**Product**
A foldable first-person-view quadcopter on 7-inch propellers, delivered ready to fly except for battery, straps and video antenna.

**Who needs it and why**
- Long-range pilots who walk to their flying site. A rigid aircraft of this class does not fit in a daypack.

**Volume**
- 10,000 a year.

**Size and mass**
- Packed, with battery, propellers and video antenna off: at most 165 mm wide and 340 mm long.
- At most 700 g without battery.

**Flight**
- Six-cell pack, 22.2 V nominal. Rotor speed up to 21,500 rpm.
- Payload 1.5 kg, battery included, strapped on top.
- Holds a 4 g turn with that payload, which then presses on the airframe with 60 N.
- Owners fit stronger propellers, so each rotor's load path must carry 28 N of thrust.
- Full throttle comes in bursts of a few seconds; cruise is continuous.

**Field use**
- Folds and unfolds with pocket hand tools.
- Arms open to the same place every time and cannot fold in flight.
- A broken arm can be changed without soldering.
- Camera view adjustable from level to at least 35° up.

**Environment**
- −20 to 45 °C, dry weather, grass and dust.

**Must fit**
- Flight boards and video transmitter: M3 on a 30.5 mm square. Spare accessory patterns: 30.5, 25.5 and 20 mm squares.
- Replacement motors: four M3 on a 19 mm circle. Propellers: M5 shaft.
- Camera: 19 mm wide, M2 side threads.
- Battery: XT60. Video antenna: SMA, 1/4-36 thread.
- Control radio: 915 MHz, with a T dipole 133 mm across.

**Design reasoning**

**What the brief loads**

Two cases size the aircraft. For the structure it is 28 N upward at each motor. For the motors it is the 4 g turn: at about 2.1 kg take-off mass each rotor must give 4 × 2.1 × 9.81 / 4 = 20.6 N. Hover needs only 5.2 N a rotor.

The 178 mm propellers set the plan. Front and rear rotor axes are 200.6 mm apart, so the discs clear each other by 22.6 mm. The motor diagonal is 311 mm.

**Folding four arms in one plane**

Open and without propellers, the frame is about 300 mm wide, so the arms must swing. Folding the front pair forward and the rear pair back is the simplest way, but the tips would then lie 368 mm apart, over the 340 mm limit. Arms on two levels could cross, but they make the body an arm's thickness deeper. I swing all four rearward in one plane, the rear pair first: 45° until parallel to the body, then the front pair by 87°. The front pad stops about 1.8 mm from the folded rear arm.

The pivots must stand well outboard. If the rear arms turned about their inner screws, at x ±15.25, the folded motor axes would be 30.5 mm apart and the 34.2 mm bells would collide. With pivots at x ±32.2 they pass.

Folded, the aircraft is 146 mm wide over the front bells and 302 mm long from lens cap to arm tip.

**Pivot, stop and lock**

Each arm root lies between two plates. Its 6 mm bore turns on a brass bush pressed into the bottom plate. The bush is 0.3 mm shorter than the arm is thick, so the pivot screw clamps the arm. At 500 N the fold drags with 2 faces × 0.2 × 500 N × 6 mm = 1.2 N m, four times the motor's peak torque.

A hardened 3 mm dowel stops each arm at both ends of its swing. It meets the front arm's rear edge and runs in a curved slot in the rear arm. The bottom plate locates pivot, dowel and lock hole, so the lock holes line up when the arm is open.

The lock is an M3 × 16 screw through both plates and the arm's heel into a standoff. At 1 N m it pulls about 1 / (0.21 × 0.003) = 1.6 kN. A captive conical washer is meant to keep it tight through repeated use. But the standoff's foot bears on only 7.2 mm² of phenolic, and 1,600 / 7.2 = 220 MPa is near what that laminate crushes at, so the foot must be made wider. A quick latch would save the hex key, but would add a part with its own play at every arm.

**Arms and plates**

The rear arm is the worse one: its motor sits 111.5 mm beyond the middle plate's edge. In 5 mm 7075-T6, 15.4 mm wide there, the stress is 28 × 111.5 / 64 = 49 MPa against about 500. Further in, the stop slot leaves 5.9 mm of width, and the stress there is about 28 × 111.5 × (16 / 32.5) / 24.5 = 63 MPa. At a mean width of 14 mm the motor rises by 28 × 111.5³ / (3 × 72,000 × 146) = 1.2 mm, plus what the root gives. At 4 mm thickness that would nearly double.

Carbon-epoxy sheet would save about 60 g over the four arms. Aluminium is stiffer at the same thickness and bears the dowel's line contact well. By estimate the mass limit allows it with the present motors and propellers.

The three plates are phenolic laminate, 2.5 mm for the lower two and 2 mm on top. It insulates, which matters with solder joints above it and battery leads running against it. It is also the softest material between motors and payload; clamped to the arm roots, the lower plates work as a sandwich 10 mm deep.

Plates and arms are milled from sheet. Each arm's bore, lock hole and stop edge or slot are cut in one setting, because together they fix the open angle.

**Direct drive**

A 2807 stator at 1,300 rpm/V gives 60 / (2π × 1,300) = 0.0073 N m/A: 0.15 N m at 20 A lasting and about 0.3 N m at 44 A in bursts. No-load speed at 22.2 V is 28,900 rpm, which leaves room for 21,500 under load, so no reducer is needed.

Peak shaft power is 0.3 × 2,251 rad/s = 675 W. With 60% of it reaching the air, momentum theory gives about 21 N from a 178 mm disc. On the same propeller, half the torque gives half the thrust, so the lasting torque gives about 10 N, twice what hover needs.

The wound stator is bought. Base, bell cap and shaft are turned, because the air gap is only 0.25 mm. Two 685 bearings sit either side of a step in the base, and a screw and washer at the shaft's foot take the thrust. Propellers are moulded in polycarbonate, one mould for each hand.

At full thrust each blade lifts 7 N, centred about 58 mm beyond the hub's edge, and pulls outward with 430 N. Where it leaves the hub it is 4 mm thick, and the stress is 7 × 58 / 18 + 430 / 37 = 34 MPa against about 60 for polycarbonate. At 2.2 mm it would be about 90. The thick roots cost 5 g over the four propellers, and a little thrust. Halfway out, where the blade thins to 1.6 mm, the same sum gives about 50 MPa. That is on the high side, because the outward pull straightens the blade. But the 60 is for a single pull at room temperature: the stress must be worked out against fatigue at 45 °C, and the blade thickened if it fails.

**Cables that survive folding**

Three 18 AWG leads run along each arm under a glued PVC channel to a three-pole plug at the root. Inside the body, the tails loop round the lock standoff with slack that pays out in the fold. They are tied to the middle plate, so the fold doesn't pull on the solder joints. The plug also lets an arm be changed without soldering.

The speed controller sits low in the 30 mm bay, with the flight controller above it on grommets. The open sides let the airstream cool both. A 1000 µF capacitor lies behind them.

**Nose and tail**

The camera sits between two moulded nylon cheeks pressed over the nose standoffs. It tilts from 0 to 40°, and a ledge ends the travel both ways. A notch in the top plate lets the lens rise.

At the tail one TPU moulding holds the SMA socket, the dipole and the battery leads. It is soft, so the antenna mast gives in a crash. The right rear bell pushes the dipole's soft whip about 5 mm aside as that arm folds.

**Assembly and service**

Dowels and bushes go into the bottom plate, then the arms and the middle plate with its press nuts, then screws and standoffs. Motors, covers and boards follow, then nose, tail and top plate, and last the propellers and the lens cap. To change an arm, unplug and unscrew its motor, prise off the wire cover to free the leads, undo all eight pivot and lock screws and lift off the bottom plate. The new arm needs a new cover glued on.

**Check against the brief**

- Volume, 10,000 a year: not shown. Machine time and cost for 40,000 milled arms and 30,000 plates must be worked out.
- Packed size 165 × 340 mm: met, 146 × 302 mm.
- Mass 700 g: not shown yet, to be weighed with the stronger rotors. My budget was 550 g; with aluminium arms the parts come to about 605 g and the wiring, half of it 2 m of motor lead at 10 g/m, to 40 g, which leaves 55 g for the boards' components, which aren't in the model, and for stronger motors and propellers. If that is too little, the arms must change to carbon-epoxy.
- 22.2 V and 21,500 rpm: voltage met, as a full pack gives 25.2 V, the stators are rated for that and the capacitor for 50 V; speed under load to be tested.
- 1.5 kg payload: lift met. The top plate's sag under 60 N is to be tested with a real pack.
- 4 g turn: missed by a little on paper. The rotors give about 21 N each and need 20.6 N on average. With the pack centred 10 mm ahead of the middle, the front ones need 20.6 × (1 + 7 / 100) = 22 N, and steering needs a reserve on top. The motors and propellers must be sized for 22 × 2.2 / 2.1 = 23 N in 45 °C air, since their added mass may take the aircraft to its 700 g limit, plus that reserve, which is still to be worked out; this also draws more current through the plugs.
- 28 N a rotor: to be tested. The arms carry it easily, but the phenolic round the rear pivots reaches about 55 MPa, so the body needs a load test.
- Bursts and cruise: to be tested. I estimate the speed controller at 80 °C in 45 °C air with airstream; without it, it will run hotter. At full throttle the battery plug, rated 60 A, carries at least 4 × 675 W / 22.2 V = 120 A, and the motor plugs, rated 30 A, carry up to 44 A. The stronger motors will draw more, so the plugs' heating in a burst must be measured with those fitted. Unless the makers' burst ratings cover these currents, the motor plugs must be larger, and the buyer must be asked for a larger battery plug than the XT60.
- Pocket tools: met, with hex keys and an 8 mm spanner.
- Repeatable opening, no folding in flight: met by dowel and lock screw, if the arm is pressed to its dowel while the screw is tightened. Otherwise the lock hole's 0.2 mm play can shift a front motor by 0.2 × 91 / 16.5 = 1.1 mm.
- Arm change without soldering: met.
- Camera 35°: met, 40°.
- −20 to 45 °C, grass and dust: to be tested. The motors are open, and PVC stiffens in the cold.
- Interfaces: met, except that the spare squares overlap the places of transmitter, receiver and capacitor, so an accessory fits there only once these are moved. Question to the buyer: is that enough, or should the plates grow longer to leave the squares free?

Weak spots I accept: each lock screw comes right out to fold and must be run in again. With propellers on, all four arms fold only part way. The aircraft stands on its screw heads. Still open: there is no fuse or switch, so only pulling the XT60 ends a short circuit. The buyer must say whether the battery lead should get a fuse. One I don't accept untested: the propeller's blades are highly stressed at full thrust. A thrown blade can injure, so they need a spin test, and for the stronger propellers the stress must be worked out anew before it.

The model below still has the present motors, propellers and plates. It can't be released until the rotors are stronger, their blades have passed the spin test, the standoffs' feet are wider, the other open tests are passed and the buyer has answered about the spare squares and the fuse.

design.py (build123d, millimetres) builds the pieces and their assembly, and ends with product, the parts list, where each made piece names the folder of its shop programs. Its other words: bodies: what moves as one, the first standing still; joins: how the copies of a body hold; joints: a tree, each at 0 in the pose drawn; stops: copies that meet at the end of a range; cables: drawn only; order: each copy with the way it comes from, and how far; show: about six seconds of the product at work; bends: pressed aside as the other moves; carries: the load of its use; yearly: how many are made in a year; spec: the ratings, loads, sizes and flows of such a product; drives: what moves each axis; tools: tool points with their payload; balances: it walks, flies, swims or balances; tolerances: datums, sizes and fits that matter, by piece. Part 1 of 2:

FILE: design.py
"""Inch foldable FPV quadcopter. The nose points to -y, so the aircraft's left side is +x."""

import functools
import math
from collections import namedtuple

from build123d import *


ON_BASE = (Align.CENTER, Align.CENTER, Align.MIN)
UNDER_TOP = (Align.CENTER, Align.CENTER, Align.MAX)
SIDES = (1, -1)  # left, right

# ---- Fasteners
M3, M3_CLEAR, M2, M2_CLEAR, M5 = 3, 3.2, 2, 2.3, 5
HEAD_D, HEAD_H = 5.7, 1.65  # ISO 7380 M3
NUT_AF, NUT_H, LOCK_NUT_H = 5.5, 2.4, 4
SPRING_WASHER_D, SPRING_WASHER_T = 7, 0.6  # DIN 6796 M3, 0.85 high when free, flat at 1.4 kN, and drawn flat
PRESS_NUT_D, PRESS_NUT_H = 6.3, 1.5  # broaching nut M3 for laminates
PRESS_NUT_HOLE, PRESS_NUT_KNURL, PRESS_NUT_TEETH, PRESS_NUT_GRIP = 4.2, 4.7, 18, 2.2  # its knurled shank cuts into the wall of its hole
DOWEL_D, DOWEL_L, DOWEL_HOLE = 3, 10, 2.97  # ISO 8734, pressed into the bottom plate
DOWEL_SEAT_D, DOWEL_SEAT_DEPTH = 3.1, 1.3  # a blind seat in the middle plate's underside bears its other end
TIE_W, TIE_T, TIE_HEAD, TIE_HOLE = 2.5, 1, (5, 4.7, 3.6), 3.5  # cable tie 2.5 x 100

# ---- Frame: heights from the screw heads that it stands on
PLATE_T, ARM_T, TOP_T = 2.5, 5, 2
STANDOFF_D, STANDOFF_L, STANDOFF_THREAD, STANDOFF_DRILL = 5, 30, 7.5, 9.5
Z_BOTTOM = HEAD_H + SPRING_WASHER_T
Z_ARM = Z_BOTTOM + PLATE_T
Z_MIDDLE = Z_ARM + ARM_T
Z_DECK = Z_MIDDLE + PLATE_T
Z_TOP = Z_DECK + STANDOFF_L
NOSE_POST, TAIL_POST = (13, -125), (12, 89)
STACK_PITCH, STACK_Y = 30.5, -40.5  # standard 30.5 mm flight stack
VTX_Y = 55
SPARE_Y, SPARE_SQUARES = 36.25, ((30.5, M3_CLEAR), (25.5, 2.2), (20, 2.2))  # standard 30.5, 25.5 and 20 mm patterns
ACCESS_D = 6  # driver holes under the stack screws

# ---- Arms: x along the arm from its root, where the lock screw goes into a standoff; pivot: the distance from there to the press nut, about which it folds
# plug: its place along and across the arm, its turn in plan and its dip toward the cover
# All four fold rearward: first the rear pair, parallel to the body, then the front pair
Arm = namedtuple("Arm", "root angle length pivot fold cover plug")
FRONT = Arm(root=(15.25, -77), angle=-12.5, length=107.5, pivot=16.5, fold=87, cover=(39, 37), plug=(17.5, -4, 11, 11))
REAR = Arm(root=(15.25, -1.5), angle=45, length=144, pivot=24, fold=45, cover=(45.5, 64), plug=(24, 3, -12, 12))
CORNERS = [(arm, side) for arm in (FRONT, REAR) for side in SIDES]
ARM_ROOT_W, ARM_NECK_W, ARM_TAPER_FROM = 15.4, 12.6, 14  # the taper begins this far beyond the pivot
HEEL_L, HEEL_R = 7.5, 7
PAD = [(-20, ARM_NECK_W / 2, 10), (-9, 12.3, 5), (0, 10.6, 8), (9, 12.3, 5), (16, 7.8, 10), (30.5, 4, 3.5)]  # about the motor's axis
BUSH_D, BUSH_PLAY, BUSH_L = 6, 0.03, ARM_T - 0.3  # shorter than the arm is thick, so that the pivot screw sets the fold's friction
BUSH_FOOT_D, BUSH_FOOT_L, BUSH_PRESS = 5, PLATE_T - 0.3, 0.03  # pressed into the bottom plate, which so holds pivot, stop and lock hole to each other
STOP_ACROSS = (ARM_ROOT_W + DOWEL_D) / 2  # open and folded, the front arm's rear edge meets its dowel
STOP_R, STOP_SLOT_W = 8.5, 3.3  # the rear arm's dowel runs in a curved slot inboard of the pivot
MOTOR_PCD, SHAFT_CLEAR = 19, 8  # standard 19 mm motor foot, 4 x M3
COVER_W, COVER_H, COVER_WALL = 8.8, 3.3, 1


def turned(x, y, angle):
    a = math.radians(angle)
    return x * math.cos(a) - y * math.sin(a), x * math.sin(a) + y * math.cos(a)


def on_arm(arm, along, across):
    """A point of the open left arm, in the frame's plan."""
    x, y = turned(along, across, arm.angle)
    return arm.root[0] + x, arm.root[1] + y


def both_sides(points):
    return [(side * x, y) for x, y in points for side in SIDES]


def square(pitch, y=0):
    return both_sides([(pitch / 2, y - pitch / 2), (pitch / 2, y + pitch / 2)])


LOCKS = both_sides([FRONT.root, REAR.root])
END_POSTS = both_sides([NOSE_POST, TAIL_POST])
PIVOTS = both_sides([on_arm(arm, arm.pivot, 0) for arm in (FRONT, REAR)])
STOP_PLACES = {FRONT: (-STOP_ACROSS * math.tan(math.radians(FRONT.fold / 2)), STOP_ACROSS), REAR: turned(-STOP_R, 0, REAR.fold / 2)}  # about the pivot
STOPS = both_sides([on_arm(arm, arm.pivot + along, across) for arm, (along, across) in STOP_PLACES.items()])
STACK = square(STACK_PITCH, STACK_Y)
VTX_HOLES = square(STACK_PITCH, VTX_Y)
VTX_SCREWS = [VTX_HOLES[0], VTX_HOLES[3]]  # one diagonal
MOTOR_HOLES = [turned(MOTOR_PCD / 2, 0, 45 + 90 * k) for k in range(4)]

# ---- Plate outlines: the left half from nose to tail, as (x, y, corner radius)
TOP_EDGE = [(9.2, -115.5, 9), (9.2, -128.5, 2.5), (16.4, -128.5, 3.5), (16.4, -110.5, 2), (15.4, -108.5, 2), (15.4, -93, 2), (18.9, -89, 2),
            (18.9, -65, 2), (15.4, -61.5, 2), (15.4, -16.5, 2), (18.9, -13.3, 2), (18.9, 10, 2), (15.4, 13.3, 2), (15.4, 90.3, 2), (12.8, 93, 2),
            (6.6, 93, 1.5), (6.6, 83.8, 2), (3, 80.3, 2)]
WINDOW_X, WINDOW_R = (3, 9), 0.8
WINDOWS = [((-61, -43), (-67, -48.5)), ((-34.8, -10.3), (-29, -16)), ((3, 27.5), (9, 22)), ((35.3, 53), (29.2, 47.3))]  # y spans of the inner and outer edge
WAIST = [(*on_arm(FRONT, 24, -8.2), 1.5), (*on_arm(FRONT, 24, 7.7), 1.5), (21, -57, 6), (21, -8, 10)]
MIDDLE_EDGE = [(9, -117, 8), (9, -129, 3.5), (17, -129, 4), (17, -85.8, 2), *WAIST, (*on_arm(REAR, 32.5, -8.7), 5), (*on_arm(REAR, 32.5, 6), 4),
               (18.5, 25, 5), (18.5, 81, 5), (15, 93, 3)]
BOTTOM_EDGE = [(13, -91, 4), (20, -86.5, 4), *WAIST, (*on_arm(REAR, 31, -8.7), 2), (*on_arm(REAR, 31, 8.7), 2), (*on_arm(REAR, 9, 8.7), 5)]

# ---- Motor 2807, 1300 rpm/V, 12 teeth and 14 poles
FOOT_T, FOOT_LOBE_R, FOOT_HUB_R, FOOT_FILLET = 3.2, 3.5, 8, 3
SEAT_D, TUBE_D, TUBE_TOP, STEP_D = 15, 13, 13.7, 9.6
NOTCH_X, NOTCH_D, LUG_PLAY, LUG_H = -9.7, 6, 0.2, 1.5  # the stator's lug lies in a notch of the base, and turns its leads toward the arm
BEARING_BORE, BEARING_D, BEARING_W, BEARING_INNER_D = 5, 11, 5, 6.9  # bearing 685
SEAT_PRESS, JOURNAL_PLAY = 0.012, 0.01  # the shaft slides in the inner rings: the O-ring can preload them, and the bell comes off
Z_BEARINGS = (0.7, TUBE_TOP - BEARING_W)
STATOR_D, STATOR_H, Z_STATOR, TEETH, YOKE_D, TOOTH_W, SHOE_T, SLOT_GAP = 28, 7, 6.2, 12, 16.4, 2.2, 1, 1.6
COIL_R, COIL_W, COIL_END, COIL_TURNS = (8.6, 12.6), 4, 1.7, 4
POLES, AIR_GAP, MAGNET_ARC, GLUE_LINE = 14, 0.25, 21, 0.03
BELL_D, RING_BORE, Z_RING, Z_RIM, RIM_TOP = 34.2, 31.3, 4.5, 15.2, 17.3  # the ring's wall carries the magnets' flux at under 1.7 T
Z_MAGNET_SEAT, SPIGOT_PRESS, CAP_RECESS_D = Z_STATOR + STATOR_H, 0.03, 29.4  # the ring is pressed onto the cap's spigot, and the magnets are bonded to both
POCKET_W, POCKET_DEPTH = 5.75, 1.5  # the spigot ends in a crown of teeth, with a magnet seated in each gap
PUTTY_ARC, PUTTY_T = 20, 0.8  # each bell is spun and trimmed with putty to ISO 21940 G6.3, 0.06 g mm; place and amount differ from bell to bell
O_RING_CORD, O_RING_ROOM, COLLAR_D, COLLAR_T = 1, 0.75, 7.6, 1
Z_COLLAR = TUBE_TOP + O_RING_ROOM
Z_CAP = Z_COLLAR + COLLAR_T
PROP_SEAT_D, Z_PROP, SPOKE_TOP = 12, 20.5, 18.8
SPOKES, SPOKE_W, VENT_R, VENT_CORNER = 6, 1.8, (7, 14.4), 1.2
SHAFT_D, Z_THREAD, SHAFT_TOP, SHAFT_BORE, SHAFT_DRILL, SHAFT_TAP = 5, 25, 35.8, 2.5, 10, 7
CAP_BORE, SHAFT_PRESS = 5.5, 0.03  # wider than the propeller's stud, which passes through it first
WASHER_D, WASHER_T = 7, 0.5
EDGE = 0.3  # lead-in chamfer

# ---- Propeller 7 x 4 x 3, M5 shaft
BLADES, HUB_D, HUB_H, HUB_BORE, HUB_DRAFT = 3, 14, 7.5, 5.05, 1
HUB_CORES, HUB_CORE_D, HUB_CORE_R, HUB_CORE_DEPTH = 6, 2, 4.75, 5
BLADE_LAND, BLADE_CAMBER = 0.4, 0.04  # the round nose and the trailing edge end in this land; the taper to it is shorter than a racing propeller's, so that it fills
BLADE = [  # radius; y and z of the leading edge; y and z of the trailing edge; thickness
    (4, 4.6, 5.6, -4.4, 1.7, 4.2), (14, 8.1, 6.4, -5, 0.8, 3.5), (24, 10.7, 6.8, -4.7, 0.5, 2.7), (34, 12.2, 6.9, -3.7, 0.6, 2.1),
    (44, 12.9, 6.8, -2.4, 1.3, 1.6), (54, 12.8, 6.6, -1.2, 2.3, 1.45), (64, 12, 6.4, -0.5, 3.2, 1.4), (74, 10.5, 6.3, -0.2, 3.9, 1.35),
    (84, 8.4, 6.2, 0, 4.6, 1.3), (94, 5.7, 6.1, 0.1, 5.2, 1.25)]
PROP_D = 178
BLADE_TIP = [(0, -8, 1), (PROP_D / 2 + 0.9, -8, 1), (PROP_D / 2 - 0.8, 6.6, 5), (60, 19, 1), (0, 19, 1)]  # the tip in plan: round at the leading edge
AEROFOIL = [(0, 0), (0.03, 0.45), (0.12, 0.82), (0.3, 1), (0.5, 0.97), (0.75, 0.84), (0.88, 0.66), (0.96, 0.36), (1, 0)]  # share of the chord, share of the thickness
ROTOR_ANGLES = (-43, -35, 44, 44)  # front left, front right, rear left, rear right
ROTOR_SENSES = (-1, 1, 1, -1)  # 1: anticlockwise from above
PROP_NUT_AF, PROP_NUT_FLANGE, PROP_NUT_H = 8, 11.5, 6.8  # DIN 6926 M5

# ---- Motor leads, 18 AWG, and MR30 plugs
WIRE_D, WIRE_PITCH = 2.1, 2.2
PLUG_W, PLUG_H, PLUG_L, SOCKET_L, HOOD_L, PLUG_PITCH = 11.3, 5.3, 10, 1.6, 6.6, 3.3
PLUG_RIDGE, GRIPS, GRIP_PITCH, GRIP_W, GRIP_DEPTH = 0.8, 3, 1.1, 0.5, 0.2  # the ridge at each hood, and the chevrons on the hoods
Z_PLUG = Z_DECK + 2.4 + PLUG_H / 2
SLEEVE_FROM, SLEEVE_L, SLEEVE_WALL = 14.5, 7.5, 0.4
TAIL_TIES, TIE_SPAN = [(0, STACK_Y - 20), (0, STACK_Y + 25)], 14  # a tie holds six motor tails to the middle plate, between folds and solder joints
TIE_WINDOW = (20, 6)  # in the bottom plate: each tie is threaded, closed and cut through it

# ---- Moulded mounts of camera and tail
DRAFT, SHUT_OFF, MOUNT_WALL = 1, 3, 2  # degrees on plain walls and where steel meets steel; the wall
POST_GRIP_L, POST_RELIEF_D, POST_MOUTH_D, POST_LEAD_IN = 18, 5.3, 5.5, 0.6  # a straight land in each sleeve grips its standoff
NOSE_GRIP_D, TAIL_GRIP_D = STANDOFF_D - 0.08, STANDOFF_D - 0.2  # in nylon and in soft TPU

# ---- Camera, 19 mm micro size
CAMERA_Y, CAMERA_Z, CAMERA_TILT, TILT_RANGE = -111, Z_DECK + 16, 10, 40
CAMERA_W, CAMERA_FRONT, CAMERA_BACK, CAMERA_TAP = 19, 7, 8, 4
NECK_D, LENS_D, LENS_FROM, LENS_TO = 12, 15, 14, 22.5
LENS_CAP_D, LENS_CAP_L, LENS_CAP_END = 17.6, 9.5, 1.5
CHEEK_T, CHEEK_BACK, CHEEK_TOP, LEDGE = 3, -104, Z_DECK + 24, (2.5, 3.5, 2)
CHEEK_RIB_Y, CHEEK_RIB, CHEEK_SLIT_Y, CHEEK_SLIT = -116.5, (1, 1.5), -118.5, (7, 1.6)
POST_SLEEVE_D, POST_SLEEVE_H, NOSE_SLEEVE_R = 7.6, STANDOFF_L, 2.4

# ---- Tail: mast for an SMA bulkhead socket (1/4-36 in a 6.5 hole, 8 mm hexagon), and clips for the dipole
MAST_TIP, MAST_LEAN, MAST_L, MAST_END_T, MAST_CHAMFER = (134, Z_DECK + 42), 45, 70, 2.5, 0.8
MAST_AF, MAST_FLAT, MAST_SIDE_DRAFT = 12.4, 7.2, 0.25  # eight-sided; its sides lean in
MAST_CHANNEL = [(2.2, -4.7), (4.1, -2.7), (4.35, 5), (6.3, 5), (6.3, 7)]  # half of it. The mast is open underneath, and the socket's hexagon can't turn between its walls
MAST_WINDOW = [(3.2, 5.5), (3.2, 15), (0.6, 18)]  # half its width, and the distance from the tip
TAIL_SLEEVE_D = (8, 7.4)  # at its foot and top
BRIDGE, BRIDGE_TOP = [(11, 90.5), (11, 93), (5.5, 100.5)], Z_DECK + 16.5
BRIDGE_ROOM = [(7.8, 92.5), (7.8, 94), (4.4, 98.7)]  # cored from below
SADDLE_Y, SADDLE_TOP, SADDLE_W, SADDLE_L = 77, Z_DECK + 22, 8.8, 7  # a tongue on the bridge, to which the battery lead is tied ahead of the top plate's notch
SADDLE_BAR, SADDLE_HEAD = 2.4, (11.6, 2)  # the tongue's head keeps the tie on
SMA_D, SMA_HOLE, SMA_L, SMA_AF, SMA_NUT_H, SMA_WASHER = 6.35, 6.5, 12, 8, 2, (10, 0.6)
SMA_HEX_H, SMA_BARREL, SMA_SLEEVE, PIGTAIL_D = 2, (4, 2), (4.8, 17), 1.8
DIPOLE_X, DIPOLE_Y, DIPOLE_Z, DIPOLE_SPAN = -2.5, 115.5, Z_DECK + 4.5, 133
DIPOLE_SWEEPS = (6, -1)
DIPOLE_WIRE, DIPOLE_BODY, DIPOLE_TIP = 1.6, (4.2, 39), (3, 15)
DIPOLE_STEM = 8
CLIP_X, CLIP_W, CLIP_D, CLIP_FLAT, CLIP_ARM_W, CLIP_ARM_H = 13.5, 5.8, 8.6, 3.5, 5, 6
CLIP_BORE, CLIP_MOUTH, CLIP_LEAD_IN, CLIP_ARM_ROOM = 3.9, 3.5, 4.6, (2, 4)  # the clips open downward and squeeze the dipole's body; their arms are channels

# ---- Boards, about the stack's centre
VOLTS = 22.2  # six cells
BOARD_T, BOARD_HOLE = 1.6, 4
GROMMET_D, GROMMET_LONG, GROMMET_SHORT = 6, 4.9, 1.2
GROMMET_H = GROMMET_LONG + BOARD_T + GROMMET_SHORT
Z_GROMMET = Z_DECK + NUT_H
Z_ESC = Z_GROMMET + GROMMET_LONG
Z_FC = Z_ESC + GROMMET_H
ESC_EDGE = [(20.5, -21, 3), (20.5, 21, 3), (11.5, 21, 1), (11.5, 27, 2)]
PHASE_X, PHASE_PITCH, PHASE_HOLE, JOINT_D, JOINT_H = 18.2, 4.2, 1.8, 3.4, 1.8
PHASE_PADS = [(side * PHASE_X, end * PHASE_PITCH * (k + 0.5)) for end in (-1, 1) for side in SIDES for k in range(3)]
BATTERY_PADS, BATTERY_HOLE = both_sides([(7.5, 23.3)]), 3  # minus, plus
CAPACITOR_PADS, CAPACITOR_HOLE, CAPACITOR_WIRE_D = both_sides([(2.5, 24.8)]), 1.3, 1.8  # soft 20 AWG leads leave the stack free on its grommets
CAPACITOR_D, CAPACITOR_L, CAPACITOR_Y, CAPACITOR_TIE_Y, CAPACITOR_LEG = 13, 25, 1, 15, (0.6, 2)
FC_SIZE, FC_CORNER = 37, 3
SOCKET_DEPTH, SOCKET_H, SOCKET_PLUG = 4.3, 2.9, 1.8  # JST SH, 1 mm pitch
Socket = namedtuple("Socket", "poles x y facing")  # y: the mouth
STACK_LEAD = ["VBAT", "GND", "MOTOR1", "MOTOR2", "MOTOR3", "MOTOR4", "CURRENT", "GND"]
ESC_SOCKET = Socket(8, 5, -20.5, -1)
FC_SOCKETS = {"esc": Socket(8, 5, -18, -1), "camera": Socket(3, -5, -18, -1), "video": Socket(5, -2, 18, 1), "receiver": Socket(4, 7.5, 18, 1)}  # no two alike

# ---- Radios and battery lead
VTX_W, VTX_L, VTX_H, VTX_CORNER, VTX_LUG_D, VTX_LUG_H, VTX_NUT_ROOM = 25.6, 33, 9.6, 1.5, 6.2, 3, 7.6
VTX_SLOTS, VTX_SLOT_PITCH, VTX_SLOT_W, VTX_SLOT_DEPTH, VTX_SEAM = 10, 2.15, 1.1, 3.5, 0.4  # the fan blows out between the fins, on both sides
VTX_FAN, VTX_FAN_D, VTX_HUB_D, VTX_STRUTS, VTX_STRUT_W, VTX_BLADES = (21, 26.5, 1.5), 18.5, 8, 4, 1.8, 9  # the fan's frame stands on the fins
VTX_CASE_SCREW, VTX_CASE_SCREWS = (2.6, 0.7), (19, 29.6)
RECEIVER, RECEIVER_Y, TAPE_T = (18, 11, 3.5), 32, 1
XT60_W, XT60_T, XT60_L, XT60_HOOD_L, XT60_PITCH, BATTERY_WIRE_D = 16, 8.2, 12, 10, 7.2, 4.3
XT60_PANEL, XT60_PANEL_Z, XT60_TONGUE_R, XT60_TONGUE_H = (10, 0.5, 2.4), 3.4, 4, 1  # the sunk panel on each flat, and the hood's round tongue below it
XT60_AT, XT60_AIM, XT60_ROLL = (15.5, 121.5, Z_DECK + 44), (0.35, 0.9, 0.25), -28


def outline(corners):
    """A sketch through (x, y, radius) corners."""
    with BuildSketch() as sketch:
        Polygon(*[corner[:2] for corner in corners], align=None)
        for x, y, radius in corners:
            fillet(sketch.vertices().sort_by_distance((x, y))[0], radius)
    return sketch.sketch


def mirrored(half):
    return half + [(-x, *rest) for x, *rest in reversed(half)]


def turned_part(profile):
    """A solid of revolution about z through (radius, z) points."""
    with BuildPart() as part:
        with BuildSketch(Plane.XZ):
            Polygon(*profile, align=None)
        revolve(axis=Axis.Z)
    return part.part


def plate(edge, thickness, holes, openings=()):
    """A flat piece from its outline, its holes as {diameter: places} and its openings."""
    with BuildPart() as part:
        extrude(edge, thickness, dir=(0, 0, 1))
        for opening in openings:
            extrude(opening, thickness, dir=(0, 0, 1), mode=Mode.SUBTRACT)
        for diameter, places in holes.items():
            with Locations(*places):
                Cylinder(diameter / 2, thickness, align=ON_BASE, mode=Mode.SUBTRACT)
    return part.part


# ======================================================================== Frame
TOP_HOLES = {M3_CLEAR: LOCKS + END_POSTS}
MIDDLE_HOLES = {M3_CLEAR: LOCKS + END_POSTS + STACK + VTX_HOLES, PRESS_NUT_HOLE: PIVOTS,
                TIE_HOLE: both_sides([(TIE_SPAN / 2, y) for _, y in (*TAIL_TIES, (0, CAPACITOR_TIE_Y))])}
for pitch, hole in SPARE_SQUARES:
    MIDDLE_HOLES[hole] = MIDDLE_HOLES.get(hole, []) + square(pitch, SPARE_Y)
BOTTOM_HOLES = {M3_CLEAR: LOCKS, BUSH_FOOT_D: PIVOTS, DOWEL_HOLE: STOPS, ACCESS_D: STACK}


def top_windows():
    (inner, outer), r = WINDOW_X, WINDOW_R
    return [outline([(side * inner, a, r), (side * outer, c, r), (side * outer, d, r), (side * inner, b, r)][::side]) for (a, b), (c, d) in WINDOWS for side in SIDES]


def tie_windows():
    with BuildSketch() as window:
        SlotOverall(*TIE_WINDOW)
    return [Pos(*place) * window.sketch for place in TAIL_TIES]


def make_top_plate():
    return plate(outline(mirrored(TOP_EDGE)), TOP_T, TOP_HOLES, top_windows())


def make_middle_plate():
    with BuildPart() as middle:
        add(plate(outline(mirrored(MIDDLE_EDGE)), PLATE_T, MIDDLE_HOLES))
        with Locations(*STOPS):
            Cylinder(DOWEL_SEAT_D / 2, DOWEL_SEAT_DEPTH, align=ON_BASE, mode=Mode.SUBTRACT)
    return middle.part


def make_bottom_plate():
    return plate(outline(mirrored(BOTTOM_EDGE)), PLATE_T, BOTTOM_HOLES, tie_windows())


def arm_edge(arm):
    half = [(-HEEL_L, ARM_ROOT_W / 2, HEEL_R), (arm.pivot + ARM_TAPER_FROM, ARM_ROOT_W / 2, 10), *[(arm.length + x, y, r) for x, y, r in PAD]]
    return outline([(x, -y, r) for x, y, r in half] + half[::-1])


def stop_slot():
    """Its ends meet the dowel when the rear arm is open and when it is folded."""
    sweep = REAR.fold - math.degrees((STOP_SLOT_W - DOWEL_D) / STOP_R)
    with BuildSketch() as sketch:
        with BuildLine(mode=Mode.PRIVATE) as path:
            CenterArc((REAR.pivot, 0), STOP_R, 180 - sweep / 2, sweep)
        SlotArc(path.edges()[0], STOP_SLOT_W)
    return sketch.sketch


def arm_holes(arm):
    return {BUSH_D: [(arm.pivot, 0)], M3_CLEAR: [(0, 0)] + [(arm.length + x, y) for x, y in MOTOR_HOLES], SHAFT_CLEAR: [(arm.length, 0)]}


def make_front_arm():
    return plate(arm_edge(FRONT), ARM_T, arm_holes(FRONT))


def make_rear_arm():
    return plate(arm_edge(REAR), ARM_T, arm_holes(REAR), [stop_slot()])


def make_pivot_bush():
    """z = 0: its shoulder, on the bottom plate."""
    with BuildPart() as bush:
        Cylinder((BUSH_D - BUSH_PLAY) / 2, BUSH_L, align=ON_BASE)
        Cylinder((BUSH_FOOT_D + BUSH_PRESS) / 2, BUSH_FOOT_L, align=UNDER_TOP)
        rims = bush.edges().filter_by(GeomType.CIRCLE).group_by(Axis.Z)
        chamfer(rims[0] + rims[-1], EDGE)
        Cylinder(M3_CLEAR / 2, 2 * ARM_T, mode=Mode.SUBTRACT)
    return bush.part


def make_standoff():
    with BuildPart() as standoff:
        Cylinder(STANDOFF_D / 2, STANDOFF_L, align=ON_BASE)
        chamfer(standoff.edges().filter_by(GeomType.CIRCLE), EDGE)
        with Locations(Plane.XY, Plane((0, 0, STANDOFF_L), z_dir=(0, 0, -1))):
            Cylinder(M3 / 2, STANDOFF_THREAD, align=ON_BASE, mode=Mode.SUBTRACT)
            Cylinder(2.5 / 2, STANDOFF_DRILL, align=ON_BASE, mode=Mode.SUBTRACT)
    return standoff.part


COVER_SECTION = mirrored([(COVER_W / 2 - COVER_WALL, COVER_H - COVER_WALL), (COVER_W / 2 - COVER_WALL, 0), (COVER_W / 2, 0),
                          (COVER_W / 2, COVER_H - 0.6), (COVER_W / 2 - 0.6, COVER_H)])


def wire_cover(length):
    with BuildPart() as cover:
        with BuildSketch(Plane.YZ):
            Polygon(*COVER_SECTION, align=None)
        extrude(amount=length, dir=(1, 0, 0))
    return cover.part


def make_front_wire_cover():
    return wire_cover(FRONT.cover[1])


def make_rear_wire_cover():
    return wire_cover(REAR.cover[1])


# ======================================================================== Motor
def motor_foot():
    with BuildSketch() as foot:
        Circle(FOOT_HUB_R)
        with Locations(*MOTOR_HOLES):
            Circle(FOOT_LOBE_R)
        fillet([v for v in foot.vertices() if abs(math.hypot(v.X, v.Y) - FOOT_HUB_R) < 0.01 and min(abs(v.X), abs(v.Y)) > 0.1], FOOT_FILLET)
    return foot.sketch


def make_motor_base():
    with BuildPart() as base:
        extrude(motor_foot(), FOOT_T)
        Cylinder(SEAT_D / 2, Z_STATOR, align=ON_BASE)
        Cylinder(TUBE_D / 2, TUBE_TOP, align=ON_BASE)
        Cylinder(STEP_D / 2, TUBE_TOP, align=ON_BASE, mode=Mode.SUBTRACT)
        Cylinder((BEARING_D - SEAT_PRESS) / 2, Z_BEARINGS[0] + BEARING_W, align=ON_BASE, mode=Mode.SUBTRACT)
        with Locations((0, 0, Z_BEARINGS[1])):
            Cylinder((BEARING_D - SEAT_PRESS) / 2, BEARING_W, align=ON_BASE, mode=Mode.SUBTRACT)
        rims = base.edges().filter_by(GeomType.CIRCLE).group_by(Axis.Z)
        chamfer([e for e in rims[0] + rims[-1] if e.is_closed], EDGE)
        with Locations(*MOTOR_HOLES):
            Cylinder(M3 / 2, FOOT_T, align=ON_BASE, mode=Mode.SUBTRACT)
        with Locations((NOTCH_X, 0)):
            Cylinder(NOTCH_D / 2, Z_STATOR, align=ON_BASE, mode=Mode.SUBTRACT)
    return base.part


@functools.cache
def make_stator_core():
    with BuildPart() as core:
        with BuildSketch(Plane.XY.offset(Z_STATOR)):
            Circle(STATOR_D / 2)
            Circle(STATOR_D / 2 - SHOE_T, mode=Mode.SUBTRACT)
            with PolarLocations(STATOR_D / 2, TEETH, 180 / TEETH):
                Rectangle(3 * SHOE_T, SLOT_GAP, mode=Mode.SUBTRACT)
            with PolarLocations(0, TEETH):
                Rectangle(STATOR_D / 2 - SHOE_T / 2, TOOTH_W, align=(Align.MIN, Align.CENTER))
            Circle(YOKE_D / 2)
            Circle(TUBE_D / 2 + GLUE_LINE / 2, mode=Mode.SUBTRACT)
        extrude(amount=STATOR_H)
        with BuildSketch(Plane.XY.offset(Z_STATOR)):  # the lug of its end insulator
            Circle(FOOT_HUB_R)
            with Locations((NOTCH_X, 0)):
                Circle((NOTCH_D - LUG_PLAY) / 2, mode=Mode.INTERSECT)
        extrude(amount=-LUG_H)
    return core.part


def make_stator_winding():
    turn = (COIL_R[1] - COIL_R[0]) / COIL_TURNS
    with BuildPart() as coil:
        for k in range(COIL_TURNS):
            step = 0.3 * (k % 2)
            with BuildSketch(Plane.YZ.offset(COIL_R[0] + k * turn)), Locations((0, Z_STATOR + STATOR_H / 2)):
                SlotOverall(STATOR_H + 2 * COIL_END - step, COIL_W + step, rotation=90)
                Rectangle(TOOTH_W, STATOR_H, mode=Mode.SUBTRACT)
            extrude(amount=turn)
    with BuildPart() as winding:
        with PolarLocations(0, TEETH):
            add(coil.part)
        with BuildSketch(Plane.XY.offset(Z_STATOR - COIL_END - 0.5)):  # the links from coil to coil
            Circle(COIL_R[0] + 0.8)
            Circle(COIL_R[0] - 0.4, mode=Mode.SUBTRACT)
        extrude(amount=1)
    return winding.part


def make_magnet():
    with BuildPart() as magnet:
        with BuildSketch(Plane.XZ), Locations((STATOR_D / 2 + AIR_GAP, Z_STATOR)):
            Rectangle(RING_BORE / 2 - GLUE_LINE - STATOR_D / 2 - AIR_GAP, STATOR_H, align=Align.MIN)
        revolve(axis=Axis.Z, revolution_arc=MAGNET_ARC)
    return magnet.part


def make_balancing_putty():
    with BuildPart() as putty:
        with BuildSketch(Plane.XZ), Locations((RING_BORE / 2, Z_STATOR)):
            Rectangle(PUTTY_T, Z_STATOR - Z_RING - EDGE, align=Align.MAX)
        revolve(axis=Axis.Z, revolution_arc=PUTTY_ARC)
    return putty.part


def make_rotor_ring():
    with BuildPart() as ring:
        with BuildSketch(Plane.XY.offset(Z_RING)):
            Circle(BELL_D / 2)
            Circle(RING_BORE / 2, mode=Mode.SUBTRACT)
        extrude(amount=Z_RIM - Z_RING)
        chamfer(ring.edges().filter_by(GeomType.CIRCLE).group_by(Axis.Z)[-1].sort_by(SortBy.RADIUS)[0], EDGE)
    return ring.part


SPIGOT_R, Z_CROWN = (RING_BORE + SPIGOT_PRESS) / 2, Z_MAGNET_SEAT - POCKET_DEPTH
CAP_UNDERSIDE = [(CAP_RECESS_D / 2, Z_CROWN), (SPIGOT_R - EDGE, Z_CROWN), (SPIGOT_R, Z_CROWN + EDGE), (SPIGOT_R, Z_RIM), (BELL_D / 2, Z_RIM)]
CAP_TOP = [(BELL_D / 2, RIM_TOP - 0.7), (BELL_D / 2 - 0.7, RIM_TOP), (VENT_R[1], RIM_TOP), (PROP_SEAT_D / 2 + 0.8, SPOKE_TOP), (PROP_SEAT_D / 2, Z_PROP)]


def bell_vent():
    """One opening between two spokes, about +x."""
    with BuildSketch() as vent:
        Circle(VENT_R[1])
        Circle(VENT_R[0], mode=Mode.SUBTRACT)
        apex = SPOKE_W / 2 / math.sin(math.pi / SPOKES)
        Polygon((apex, 0), *[(apex + x, y) for x, y in (turned(BELL_D, 0, way * 180 / SPOKES) for way in (-1, 1))], align=None, mode=Mode.INTERSECT)
        fillet([v for v in vent.vertices() if abs(v.Y) > 0.1], VENT_CORNER)
    return vent.sketch


def make_bell_cap():
    with BuildPart() as cap:
        add(turned_part([(CAP_BORE / 2, Z_CAP + EDGE), (CAP_BORE / 2 + EDGE, Z_CAP), (CAP_RECESS_D / 2, Z_CAP), *CAP_UNDERSIDE, *CAP_TOP, (CAP_BORE / 2, Z_PROP)]))
        with BuildSketch(Plane.XY.offset(Z_CAP)), PolarLocations(0, SPOKES):
            add(bell_vent())
        extrude(amount=Z_PROP - Z_CAP, mode=Mode.SUBTRACT)
        with BuildSketch(Plane.XY.offset(Z_CROWN)), PolarLocations(SPIGOT_R, POLES):
            Rectangle(3, POCKET_W)
        extrude(amount=POCKET_DEPTH, mode=Mode.SUBTRACT)
    return cap.part


def make_motor_shaft():
    r, journal, seat, foot = SHAFT_D / 2, (SHAFT_D - JOURNAL_PLAY) / 2, (CAP_BORE + SHAFT_PRESS) / 2, Z_BEARINGS[0]
    with BuildPart() as shaft:
        add(turned_part([(0, foot), (journal - EDGE, foot), (journal, foot + EDGE), (journal, Z_COLLAR), (COLLAR_D / 2, Z_COLLAR), (COLLAR_D / 2, Z_CAP), (seat, Z_CAP),
                         (seat, Z_PROP - 2 * EDGE), (r, Z_PROP), (r, SHAFT_TOP - 0.5), (r - 0.5, SHAFT_TOP), (0, SHAFT_TOP)]))
        with Locations((0, 0, foot)):
            Cylinder(M3 / 2, SHAFT_TAP, align=ON_BASE, mode=Mode.SUBTRACT)
            Cylinder(SHAFT_BORE / 2, SHAFT_DRILL, align=ON_BASE, mode=Mode.SUBTRACT)
        with Locations((0, 0, SHAFT_TOP)):
            Cylinder(SHAFT_BORE / 2, SHAFT_DRILL, align=UNDER_TOP, mode=Mode.SUBTRACT)
    return shaft.part


def ring(outside, bore, height):
    with BuildPart() as part:
        Cylinder(outside / 2, height, align=ON_BASE)
        Cylinder(bore / 2, height, align=ON_BASE, mode=Mode.SUBTRACT)
    return part.part


def make_bearing_inner_ring():
    return ring(BEARING_INNER_D, BEARING_BORE, BEARING_W)


def make_bearing_outer_ring():
    with BuildPart() as outer:
        add(ring(BEARING_D, BEARING_INNER_D + 0.2, BEARING_W))
        with Locations(Plane.XY, Plane((0, 0, BEARING_W), z_dir=(0, 0, -1))):  # the shields lie below the faces
            Cylinder(STEP_D / 2, EDGE, align=ON_BASE, mode=Mode.SUBTRACT)
    return outer.part


def make_o_ring():
    with BuildPart() as o_ring:
        Torus((SHAFT_D + O_RING_CORD) / 2, O_RING_CORD / 2)
    return o_ring.part


def make_shaft_washer():
    return ring(WASHER_D, M3_CLEAR, WASHER_T)


# ======================================================================== Propellers
def blade_line(row, face):
    """Points across a blade from its leading edge: its upper face (1), its camber line (0) or its lower face (-1)."""
    x, y0, z0, y1, z1, thickness = row
    slant = math.hypot(y0 - y1, z0 - z1) / (y0 - y1)
    return [(x, y0 + (y1 - y0) * u, z0 + (z1 - z0) * u + 4 * u * (1 - u) * BLADE_CAMBER * (y0 - y1) + face * (BLADE_LAND + (thickness * slant - BLADE_LAND) * full) / 2)
            for u, full in AEROFOIL]


def blade_spline(points):
    """Its parameter is the root of the share of the chord, which makes the nose round."""
    return Edge.make_spline([Vector(p) for p in points], parameters=[math.sqrt(u) for u, _ in AEROFOIL])


def hub_hollows():
    """The shaft's bore and the cored holes round it, drafted toward the hub's underside."""
    slope = math.tan(math.radians(HUB_DRAFT * 0.7))
    with BuildPart() as hollows:
        Cone(HUB_BORE / 2 + HUB_H * slope, HUB_BORE / 2, HUB_H, align=ON_BASE)
        with PolarLocations(HUB_CORE_R, HUB_CORES, 180 / HUB_CORES):
            Cone(HUB_CORE_D / 2, HUB_CORE_D / 2 - HUB_CORE_DEPTH * slope, HUB_CORE_DEPTH, align=ON_BASE)
    return hollows.part


@functools.cache
def make_anticlockwise_propeller():
    sections = []
    for row in BLADE:
        upper, lower = blade_line(row, 1), blade_line(row, -1)
        sections.append(Face(Wire([blade_spline(upper), Edge.make_line(upper[-1], lower[-1]), blade_spline(lower), Edge.make_line(lower[0], upper[0])])))
    with BuildPart() as blade:
        loft(sections)
        extrude(outline(BLADE_TIP), HUB_H + 1, mode=Mode.INTERSECT)
    with BuildPart() as propeller:
        Cone(HUB_D / 2, HUB_D / 2 - HUB_H * math.tan(math.radians(HUB_DRAFT)), HUB_H, align=ON_BASE, rotation=(0, 0, 180))
        with PolarLocations(0, BLADES):
            add(blade.part)
        add(hub_hollows(), mode=Mode.SUBTRACT)
    return propeller.part


def make_clockwise_propeller():
    with BuildPart() as propeller:
        add(mirror(make_anticlockwise_propeller(), Plane.XZ, mode=Mode.PRIVATE))
    return propeller.part


def nut(across_flats, hexagon_h, height, thread, flange=0):
    """A hexagon nut, with the collar of a nylon insert where it is higher than its hexagon."""
    r = across_flats / 2
    with BuildPart() as part:
        with BuildSketch():
            RegularPolygon(r, 6, major_radius=False)
        extrude(amount=hexagon_h)
        add(turned_part([(0, 0), (r, 0), (r * 1.2, r * 0.15), (r * 1.2, hexagon_h - r * 0.15), (r, hexagon_h), (0, hexagon_h)]), mode=Mode.INTERSECT)
        if height > hexagon_h:
            add(turned_part([(0, hexagon_h), (r * 0.94, hexagon_h), (r * 0.94, height - r * 0.2), (r * 0.8, height), (0, height)]))
        if flange:
            add(turned_part([(0, 0), (flange / 2, 0), (flange / 2, 0.8), (r * 0.9, 1.6), (0, 1.6)]))
        Cylinder(thread / 2, height, align=ON_BASE, mode=Mode.SUBTRACT)
    return part.part


def make_propeller_nut():
    return nut(PROP_NUT_AF, 5, PROP_NUT_H, M5, PROP_NUT_FLANGE)


# ======================================================================== Camera and tail
def make_camera():
    """About its tilt axis, looking along +z."""
    with BuildPart() as camera:
        with BuildSketch(Plane.XY.offset(-CAMERA_BACK)):
            RectangleRounded(CAMERA_W, CAMERA_W, 1)
        extrude(amount=CAMERA_BACK + CAMERA_FRONT)
        Cylinder(NECK_D / 2, LENS_FROM, align=ON_BASE)
        with Locations((0, 0, LENS_FROM)):
            Cylinder(LENS_D / 2, LENS_TO - LENS_FROM, align=ON_BASE)
        chamfer(camera.edges().group_by(Axis.Z)[-1], 0.5)
        with Locations((0, 0, LENS_TO)):
            Cone(3, 5.5, 1, align=UNDER_TOP, mode=Mode.SUBTRACT)
        with Locations(*[Plane((side * CAMERA_W / 2, 0, 0), z_dir=(-side, 0, 0)) for side in SIDES]):
            Cylinder(M2 / 2, CAMERA_TAP, align=ON_BASE, mode=Mode.SUBTRACT)
    return camera.part


def make_lens_cap():
    with BuildPart() as cap:
        with Locations((0, 0, LENS_TO + LENS_CAP_END)):
            Cylinder(LENS_CAP_D / 2, LENS_CAP_L, align=UNDER_TOP)
        chamfer(cap.edges().group_by(Axis.Z)[-1], 0.6)
        Cylinder(LENS_D / 2, LENS_TO, align=ON_BASE, mode=Mode.SUBTRACT)
    return cap.part


def sleeve_bore(grip):
    """At each end a drafted relief and a cone lead the standoff into the land."""
    land = (POST_SLEEVE_H - POST_GRIP_L) / 2
    half = [(0, 0), (POST_MOUTH_D / 2, 0), (POST_RELIEF_D / 2, land - POST_LEAD_IN), (grip / 2, land)]
    return turned_part(half + [(r, POST_SLEEVE_H - z) for r, z in reversed(half)])


@functools.cache
def make_left_camera_mount():
    """About the foot of its standoff, and drafted both ways from the cheek's outer face. The ledge under the camera stops the tilt at both ends."""
    inside, y, z = CAMERA_W / 2 - NOSE_POST[0], CAMERA_Y - NOSE_POST[1], CAMERA_Z - Z_DECK
    outside, back, top = inside + CHEEK_T, CHEEK_BACK - NOSE_POST[1], CHEEK_TOP - Z_DECK
    ledge, half, slope = y - CAMERA_W / 2 * math.tan(math.radians(TILT_RANGE / 2)), POST_SLEEVE_D / 2, math.tan(math.radians(DRAFT))
    with BuildPart() as mount:
        with BuildSketch(Plane.YZ.offset(outside)):
            Polygon((1, 0), (back - 3, 0), (back, 4), (back, top - 3), (back - 3, top), (y - 6, top), (y - 9, top - 3), (1, top - 3), align=None)
        extrude(amount=-CHEEK_T, taper=DRAFT)
        with BuildSketch():
            side = [(x, half - abs(x - outside) * slope) for x in (half, outside, -half)]
            Polygon(*side, *[(x, -v) for x, v in reversed(side)], align=None)
            fillet([v for v in vertices() if abs(v.X) > half - 0.1], NOSE_SLEEVE_R)
        extrude(amount=POST_SLEEVE_H)
        with BuildSketch(Plane.YZ.offset(outside)), Locations((CHEEK_RIB_Y - NOSE_POST[1], 0)):
            Rectangle(CHEEK_RIB[1], top - 3, align=(Align.CENTER, Align.MIN))
        extrude(amount=CHEEK_RIB[0], taper=DRAFT)
        with BuildSketch(Plane.YZ.offset(inside)), Locations((ledge, z - CAMERA_W / 2)):
            Rectangle(*LEDGE[1:], align=Align.MAX)
        extrude(amount=-LEDGE[0], taper=DRAFT)
        with BuildSketch(Plane.YZ.offset(outside)):
            with Locations((CHEEK_SLIT_Y - NOSE_POST[1], z - 2)):
                SlotOverall(*CHEEK_SLIT, rotation=90)
            with Locations((y, z)):
                Circle(M2_CLEAR / 2)
        extrude(amount=-CHEEK_T, taper=-DRAFT, mode=Mode.SUBTRACT)
        add(sleeve_bore(NOSE_GRIP_D), mode=Mode.SUBTRACT)
    return mount.part


def make_right_camera_mount():
    with BuildPart() as mount:
        add(mirror(make_left_camera_mount(), Plane.YZ, mode=Mode.PRIVATE))
    return mount.part


def mast_plane(z=0):
    """The mast's tip: z up the mast, y to its rear. z: the height of the piece's origin."""
    return Plane((0, MAST_TIP[0], MAST_TIP[1] - z), x_dir=(1, 0, 0), z_dir=(0, *turned(1, 0, MAST_LEAN)))


def drafted(corners, height, draft=DRAFT):
    """A prism on z = 0 whose walls lean in."""
    with BuildPart() as prism:
        with BuildSketch():
            Polygon(*corners, align=None)
        extrude(amount=height, dir=(0, 0, 1), taper=draft)
    return prism.part


def sma_hole():
    with BuildPart() as hole, Locations(mast_plane(Z_DECK)):
        Cylinder(SMA_HOLE / 2, MAST_END_T, align=UNDER_TOP)
    return hole.part


def saddle_underside():
    """(y, z) from the bridge to the tongue's end."""
    under = SADDLE_TOP - Z_DECK - SADDLE_BAR
    return [(BRIDGE[0][1] + 1, BRIDGE_TOP - Z_DECK - SADDLE_BAR - 0.3), (SADDLE_Y + SADDLE_L / 2 - 0.6, under), (SADDLE_Y - SADDLE_L / 2, under)]


def clip_block(side):
    return drafted([(side * CLIP_X + u * CLIP_W / 2, DIPOLE_Y + v * CLIP_D) for u, v in ((-1, -1), (1, -1), (1, 1), (-1, 1))], CLIP_D + 1, SHUT_OFF)


def clip_arm_line(side, width, ends=0):
    """The plan of a strip along a clip's arm."""
    a, b = Vector(side * TAIL_POST[0], TAIL_POST[1]), Vector(side * CLIP_X, DIPOLE_Y - CLIP_D / 2 + 1)
    way = (b - a).normalized()
    return [(p.X + u * width / 2, p.Y) for p, u in ((a + way * ends, -1), (a + way * ends, 1), (b - way * ends / 4, 1), (b - way * ends / 4, -1))]


def tail_hollows():
    """What opens downward: the room in the bridge, the channels of the mast and of the clip arms, and the clips' mouths."""
    z, neck = DIPOLE_Z - Z_DECK, DIPOLE_Z - Z_DECK - CLIP_BORE / 2
    with BuildPart() as channel:
        with BuildSketch(mast_plane(Z_DECK).offset(-MAST_END_T)):
            Polygon(*mirrored(MAST_CHANNEL), align=None)
        extrude(amount=-MAST_L)
    hollows = [drafted(mirrored(BRIDGE_ROOM), BRIDGE_TOP - Z_DECK - MOUNT_WALL), channel.part]
    for side in SIDES:
        with BuildPart() as mouth:
            with BuildSketch(Plane.YZ), Locations((DIPOLE_Y, 0)):
                Polygon(*mirrored([(CLIP_LEAD_IN / 2, 0), (CLIP_MOUTH / 2, neck), (CLIP_MOUTH / 2, z)]), align=None)
                with Locations((0, z)):
                    Circle(CLIP_BORE / 2)
            extrude(amount=side * 2 * CLIP_X)
            add(clip_block(side), mode=Mode.INTERSECT)
        hollows += [mouth.part, drafted(clip_arm_line(side, CLIP_ARM_ROOM[0], TAIL_SLEEVE_D[0] / 2 + 0.5), CLIP_ARM_ROOM[1])]
    return hollows

@functools.cache
def make_tail_mount():
    """It stands on the middle plate, round the two tail standoffs."""
    tip, posts, root, bridge, saddle = mast_plane(Z_DECK), both_sides([TAIL_POST]), BRIDGE[0][1], BRIDGE_TOP - Z_DECK, SADDLE_TOP - Z_DECK
    with BuildPart() as window:
        face = tip.origin - tip.y_dir * MAST_AF / 2
        with BuildSketch(Plane.XY.offset(bridge)):
            Polygon(*mirrored([(x, (face - tip.z_dir * down).Y) for x, down in MAST_WINDOW]), align=None)
        extrude(amount=MAST_L / 2, dir=(0, 0, 1), taper=-DRAFT)
        split(bisect_by=Plane(tip.origin, z_dir=-tip.y_dir))
    with BuildPart() as mount:
        with BuildSketch(tip):
            half, flat = MAST_AF / 2, MAST_FLAT / 2
            Polygon(*mirrored([(flat - MAST_SIDE_DRAFT, -half), (half - MAST_SIDE_DRAFT, -flat), (half, flat), (flat, half)]), align=None)
        extrude(amount=-MAST_L)
        chamfer(mount.faces().sort_by(Axis(tip.origin, tip.z_dir))[-1].edges(), MAST_CHAMFER)
        split(bisect_by=Plane((0, root + 1, 0), z_dir=(0, 1, 0)))
        split(bisect_by=Plane.XY)
        add(drafted(mirrored(BRIDGE), bridge))
        with BuildSketch(Plane.YZ):
            Polygon(*saddle_underside(), (SADDLE_Y - SADDLE_L / 2, saddle), (SADDLE_Y + SADDLE_L / 2, saddle), (root + MOUNT_WALL, bridge), align=None)
        extrude(amount=SADDLE_W / 2, both=True)
        with Locations((0, SADDLE_Y - SADDLE_L / 2, saddle)):
            Box(*SADDLE_HEAD, SADDLE_BAR, align=(Align.CENTER, Align.MIN, Align.MAX))
        with Locations(*posts):
            Cone(TAIL_SLEEVE_D[0] / 2, TAIL_SLEEVE_D[1] / 2, POST_SLEEVE_H, align=ON_BASE)
        for side in SIDES:
            add(drafted(clip_arm_line(side, CLIP_ARM_W), CLIP_ARM_H))
            with BuildPart():
                with BuildSketch(Plane.YZ), Locations((DIPOLE_Y, 0)):
                    z, r = DIPOLE_Z - Z_DECK, CLIP_D / 2 - 0.1
                    Polygon(*mirrored([(CLIP_D / 2, 0), (r, z + CLIP_FLAT / 2), (CLIP_FLAT / 2, z + r)]), align=None)
                extrude(amount=side * 2 * CLIP_X)
                add(clip_block(side), mode=Mode.INTERSECT)
        with Locations(*posts):
            add(sleeve_bore(TAIL_GRIP_D), mode=Mode.SUBTRACT)
        for hollow in (sma_hole(), window.part, *tail_hollows()):
            add(hollow, mode=Mode.SUBTRACT)
    return mount.part


def make_sma_socket():
    """z = 0: the face of its hexagon."""
    with BuildPart() as socket:
        with BuildSketch():
            RegularPolygon(SMA_AF / 2, 6, major_radius=False, rotation=90)
        extrude(amount=-SMA_HEX_H)
        Cylinder(SMA_D / 2, SMA_L, align=ON_BASE)
        chamfer(socket.edges().group_by(Axis.Z)[-1], 0.4)
        Cylinder(SMA_BARREL[0] / 2, SMA_HEX_H + SMA_BARREL[1], align=UNDER_TOP)
        with Locations((0, 0, SMA_L)):
            Cylinder(2.3, 2, align=UNDER_TOP, mode=Mode.SUBTRACT)
            Cylinder(0.5, 5, align=UNDER_TOP, mode=Mode.SUBTRACT)
    return socket.part


def make_sma_sleeve():
    """Shrunk over the socket's barrel and the pigtail. z = 0: the back of the hexagon."""
    (d, length), (bore, depth) = SMA_SLEEVE, SMA_BARREL
    return turned_part([(bore / 2, 0), (d / 2, 0), (d / 2, 2 - length), (PIGTAIL_D, -length), (PIGTAIL_D / 2 + 0.1, -length), (PIGTAIL_D / 2 + 0.1, -depth), (bore / 2, -depth)])


def make_sma_washer():
    return ring(SMA_WASHER[0], SMA_HOLE, SMA_WASHER[1])


def make_sma_nut():
    return nut(SMA_AF, SMA_NUT_H, SMA_NUT_H, SMA_D)


def make_dipole():
    """Along x; its lead leaves toward -y."""
    (body_d, body_l), (tip_d, tip_l), wire = DIPOLE_BODY, DIPOLE_TIP, DIPOLE_WIRE / 2
    root = body_l / 2 - 1
    end = DIPOLE_SPAN / 2 - root
    whip = turned_part([(0, 0), (wire, 0), (wire, end - tip_l), (tip_d / 2, end - tip_l + 0.7), (tip_d / 2, end - 0.9), (0.6, end), (0, end)])
    with BuildPart() as dipole:
        Cylinder(body_d / 2, body_l, rotation=(0, 90, 0))
        chamfer(dipole.edges().filter_by(GeomType.CIRCLE), 0.9)
        with Locations(*[Plane((side * root, 0, 0), z_dir=(*turned(side, 0, -side * sweep), 0)) for side, sweep in zip(SIDES, DIPOLE_SWEEPS)]):
            add(whip)
        with BuildSketch():
            Polygon(*mirrored([(2, -DIPOLE_STEM), (2.5, -5.5), (5, -2.5), (9, -1), (9, 1), (3, 3)]), align=None)
        extrude(amount=1.7, both=True)
    return dipole.part


# ======================================================================== Electrics
ESC_HOLES = {BOARD_HOLE: square(STACK_PITCH), PHASE_HOLE: PHASE_PADS, BATTERY_HOLE: BATTERY_PADS, CAPACITOR_HOLE: CAPACITOR_PADS}
FC_HOLES = {BOARD_HOLE: square(STACK_PITCH)}
FC_EDGE = [(FC_SIZE / 2, -FC_SIZE / 2, FC_CORNER), (FC_SIZE / 2, FC_SIZE / 2, FC_CORNER)]


def make_speed_controller():
    return plate(outline(mirrored(ESC_EDGE)), BOARD_T, ESC_HOLES)


def make_flight_controller():
    return plate(outline(mirrored(FC_EDGE)), BOARD_T, FC_HOLES)


def make_grommet():
    bore, neck, flange = M3 / 2, BOARD_HOLE / 2, GROMMET_D / 2
    return turned_part([(bore, 0), (flange, 0), (flange, GROMMET_LONG), (neck, GROMMET_LONG), (neck, GROMMET_LONG + BOARD_T),
                        (flange, GROMMET_LONG + BOARD_T), (flange, GROMMET_H), (bore, GROMMET_H)])


def make_solder_joint():
    with BuildPart() as joint:
        Cylinder(JOINT_D / 2, JOINT_H, align=ON_BASE)
        fillet(joint.edges().group_by(Axis.Z)[-1], JOINT_D / 2 - 0.2)
        Cylinder(PHASE_HOLE / 2, BOARD_T, align=UNDER_TOP)
    return joint.part


def make_capacitor():
    """It lies along +y from its sealed end; its legs are cut short and soldered to its leads."""
    leg_d, leg_l = CAPACITOR_LEG
    with BuildPart() as capacitor:
        Cylinder(CAPACITOR_D / 2, CAPACITOR_L, align=ON_BASE, rotation=(-90, 0, 0))
        fillet(capacitor.edges().filter_by(GeomType.CIRCLE), 0.8)
        with Locations(*[(x, 0) for x, _ in CAPACITOR_PADS]):
            Cylinder(leg_d / 2, leg_l, align=ON_BASE, rotation=(90, 0, 0))
    return capacitor.part


def cable_tie(width, height, shoulder):
    """Drawn closed round a bundle with round shoulders that stands on z = 0."""
    with BuildPart() as tie:
        with BuildSketch(Plane.XZ):
            Rectangle(width, height, align=(Align.CENTER, Align.MIN))
            fillet(vertices().group_by(Axis.Y)[-1], shoulder)
            bundle = face()
            offset(amount=TIE_T)
            add(bundle, mode=Mode.SUBTRACT)
        extrude(amount=TIE_W / 2, both=True)
    return tie.part


def make_capacitor_tie():
    """Round the capacitor and the plate under it; its head lies below the plate."""
    with BuildPart() as tie:
        add(cable_tie(CAPACITOR_D, PLATE_T + CAPACITOR_D, CAPACITOR_D / 2 - 0.05))
        Box(*TIE_HEAD, align=UNDER_TOP)
    return tie.part


def make_tail_tie():
    """Round six wires and the plate under them; its head lies below the plate."""
    with BuildPart() as tie:
        add(cable_tie(6 * WIRE_PITCH, PLATE_T + WIRE_D, WIRE_D / 2))
        Box(*TIE_HEAD, align=UNDER_TOP)
    return tie.part


def make_battery_lead_tie():
    """Round both leads and the bar of the saddle."""
    with BuildPart() as tie:
        add(cable_tie(SADDLE_W, SADDLE_BAR + BATTERY_WIRE_D, BATTERY_WIRE_D / 2))
        with Locations((SADDLE_W / 2, 0, SADDLE_BAR)):
            Box(*TIE_HEAD, align=ON_BASE, rotation=(0, 90, 0))
    return tie.part


def signal_socket(poles):
    """A JST SH side-entry socket with its keyed plug: the mouth at y = 0, facing +y."""
    with BuildPart() as socket:
        Box(poles + 2, SOCKET_DEPTH, SOCKET_H, align=(Align.CENTER, Align.MAX, Align.MIN))
        with Locations((0, 0, SOCKET_H / 2)):
            Box(poles + 1, SOCKET_PLUG, SOCKET_H - 0.8, align=(Align.CENTER, Align.MIN, Align.CENTER))
    return socket.part


def make_stack_socket():
    return signal_socket(ESC_SOCKET.poles)


def make_video_socket():
    return signal_socket(FC_SOCKETS["video"].poles)


def make_receiver_socket():
    return signal_socket(FC_SOCKETS["receiver"].poles)


def make_camera_socket():
    return signal_socket(FC_SOCKETS["camera"].poles)


def make_video_transmitter():
    """A case on four lugs. Its lid is a finned heat sink, with a fan in a raised frame."""
    floor, top = VTX_H - VTX_SLOT_DEPTH, VTX_H + VTX_FAN[2]
    with BuildPart() as unit:
        with BuildSketch(Plane.XY.offset(1)):
            RectangleRounded(VTX_W, VTX_L, VTX_CORNER)
        extrude(amount=VTX_H - 1)
        with BuildSketch(Plane.XY.offset(floor - 1)):
            Rectangle(2 * VTX_W, 2 * VTX_L)
            RectangleRounded(VTX_W - 2 * VTX_SEAM, VTX_L - 2 * VTX_SEAM, VTX_CORNER - VTX_SEAM, mode=Mode.SUBTRACT)
        extrude(amount=-VTX_SEAM, mode=Mode.SUBTRACT)
        with Locations((0, 0, floor)), GridLocations(0, VTX_SLOT_PITCH, 1, VTX_SLOTS):
            Box(VTX_W, VTX_SLOT_W, VTX_SLOT_DEPTH, align=ON_BASE, mode=Mode.SUBTRACT)
        with BuildSketch(Plane.XY.offset(VTX_H - 0.5)):
            RectangleRounded(*VTX_FAN[:2], 1)
        extrude(amount=VTX_FAN[2] + 0.5)
        with Locations((0, 0, floor + 0.5)):
            Cylinder(VTX_FAN_D / 2, VTX_H, align=ON_BASE, mode=Mode.SUBTRACT)
            Cylinder(VTX_HUB_D / 2, top - floor - 0.5, align=ON_BASE)
        with Locations((0, 0, VTX_H - 1.2)), PolarLocations((VTX_HUB_D + VTX_FAN_D) / 4 - 0.6, VTX_BLADES):
            Box((VTX_FAN_D - VTX_HUB_D) / 2, 2.6, 0.5, rotation=(35, 0, 0))
        with Locations((0, 0, top)), PolarLocations(0, VTX_STRUTS, 20):
            Box(VTX_FAN_D / 2 + 0.5, VTX_STRUT_W, 0.8, align=(Align.MIN, Align.CENTER, Align.MAX))
        with Locations((0, 0, VTX_H)), GridLocations(*VTX_CASE_SCREWS, 2, 2):
            Cylinder(VTX_CASE_SCREW[0] / 2, VTX_CASE_SCREW[1], align=ON_BASE)
        with BuildSketch():
            with PolarLocations(0, 2, 45, 180):
                SlotCenterToCenter(STACK_PITCH * math.sqrt(2), VTX_LUG_D)
            with Locations(*square(STACK_PITCH)):
                Circle(M3_CLEAR / 2, mode=Mode.SUBTRACT)
        extrude(amount=VTX_LUG_H)
        with Locations(*[(x, y, VTX_LUG_H) for x, y in square(STACK_PITCH)]):
            Cylinder(VTX_NUT_ROOM / 2, VTX_H, align=ON_BASE, mode=Mode.SUBTRACT)
        with Locations(*square(STACK_PITCH)):
            Cylinder(M3_CLEAR / 2, VTX_LUG_H, align=ON_BASE, mode=Mode.SUBTRACT)
    return unit.part


def make_receiver():
    with BuildPart() as receiver:
        Box(*RECEIVER, align=ON_BASE)
        fillet(receiver.edges().filter_by(Axis.X), 1)
    return receiver.part


def make_receiver_tape():
    with BuildPart() as tape:
        Box(RECEIVER[0] - 2, RECEIVER[1] - 2, TAPE_T, align=ON_BASE)
    return tape.part


def plug_body(start, length, less=0):
    with BuildPart() as body:
        with BuildSketch(Plane.YZ.offset(start)):
            RectangleRounded(PLUG_W - less, PLUG_H - less, 1.4 - less / 2)
        extrude(amount=length)
    return body.part


PAIR = (PLUG_L + SOCKET_L) / 2  # the yellow pair reaches this far each way; the motor's half is toward +x
PLUG_POLES = [(k * PLUG_PITCH, 0) for k in (-1, 0, 1)]


def make_motor_plug():
    with BuildPart() as plug:
        add(plug_body(PAIR - PLUG_L, PLUG_L - 2 * PLUG_RIDGE, 0.4))
        add(plug_body(PAIR - 2 * PLUG_RIDGE, PLUG_RIDGE, 1.2))
        add(plug_body(PAIR - PLUG_RIDGE, PLUG_RIDGE))
        add(plug_body(PAIR - PLUG_L, 6, 1.8), mode=Mode.SUBTRACT)
        add(plug_body(PAIR, 2, 1.4))
    return plug.part


def make_motor_socket():
    with BuildPart() as socket:
        add(plug_body(-PAIR, PLUG_RIDGE))
        add(plug_body(-PAIR, SOCKET_L, 1.2))
        add(plug_body(PAIR - PLUG_L, 6, 1.8))
        add(plug_body(-PAIR - 2, 2, 1.4))
    return socket.part
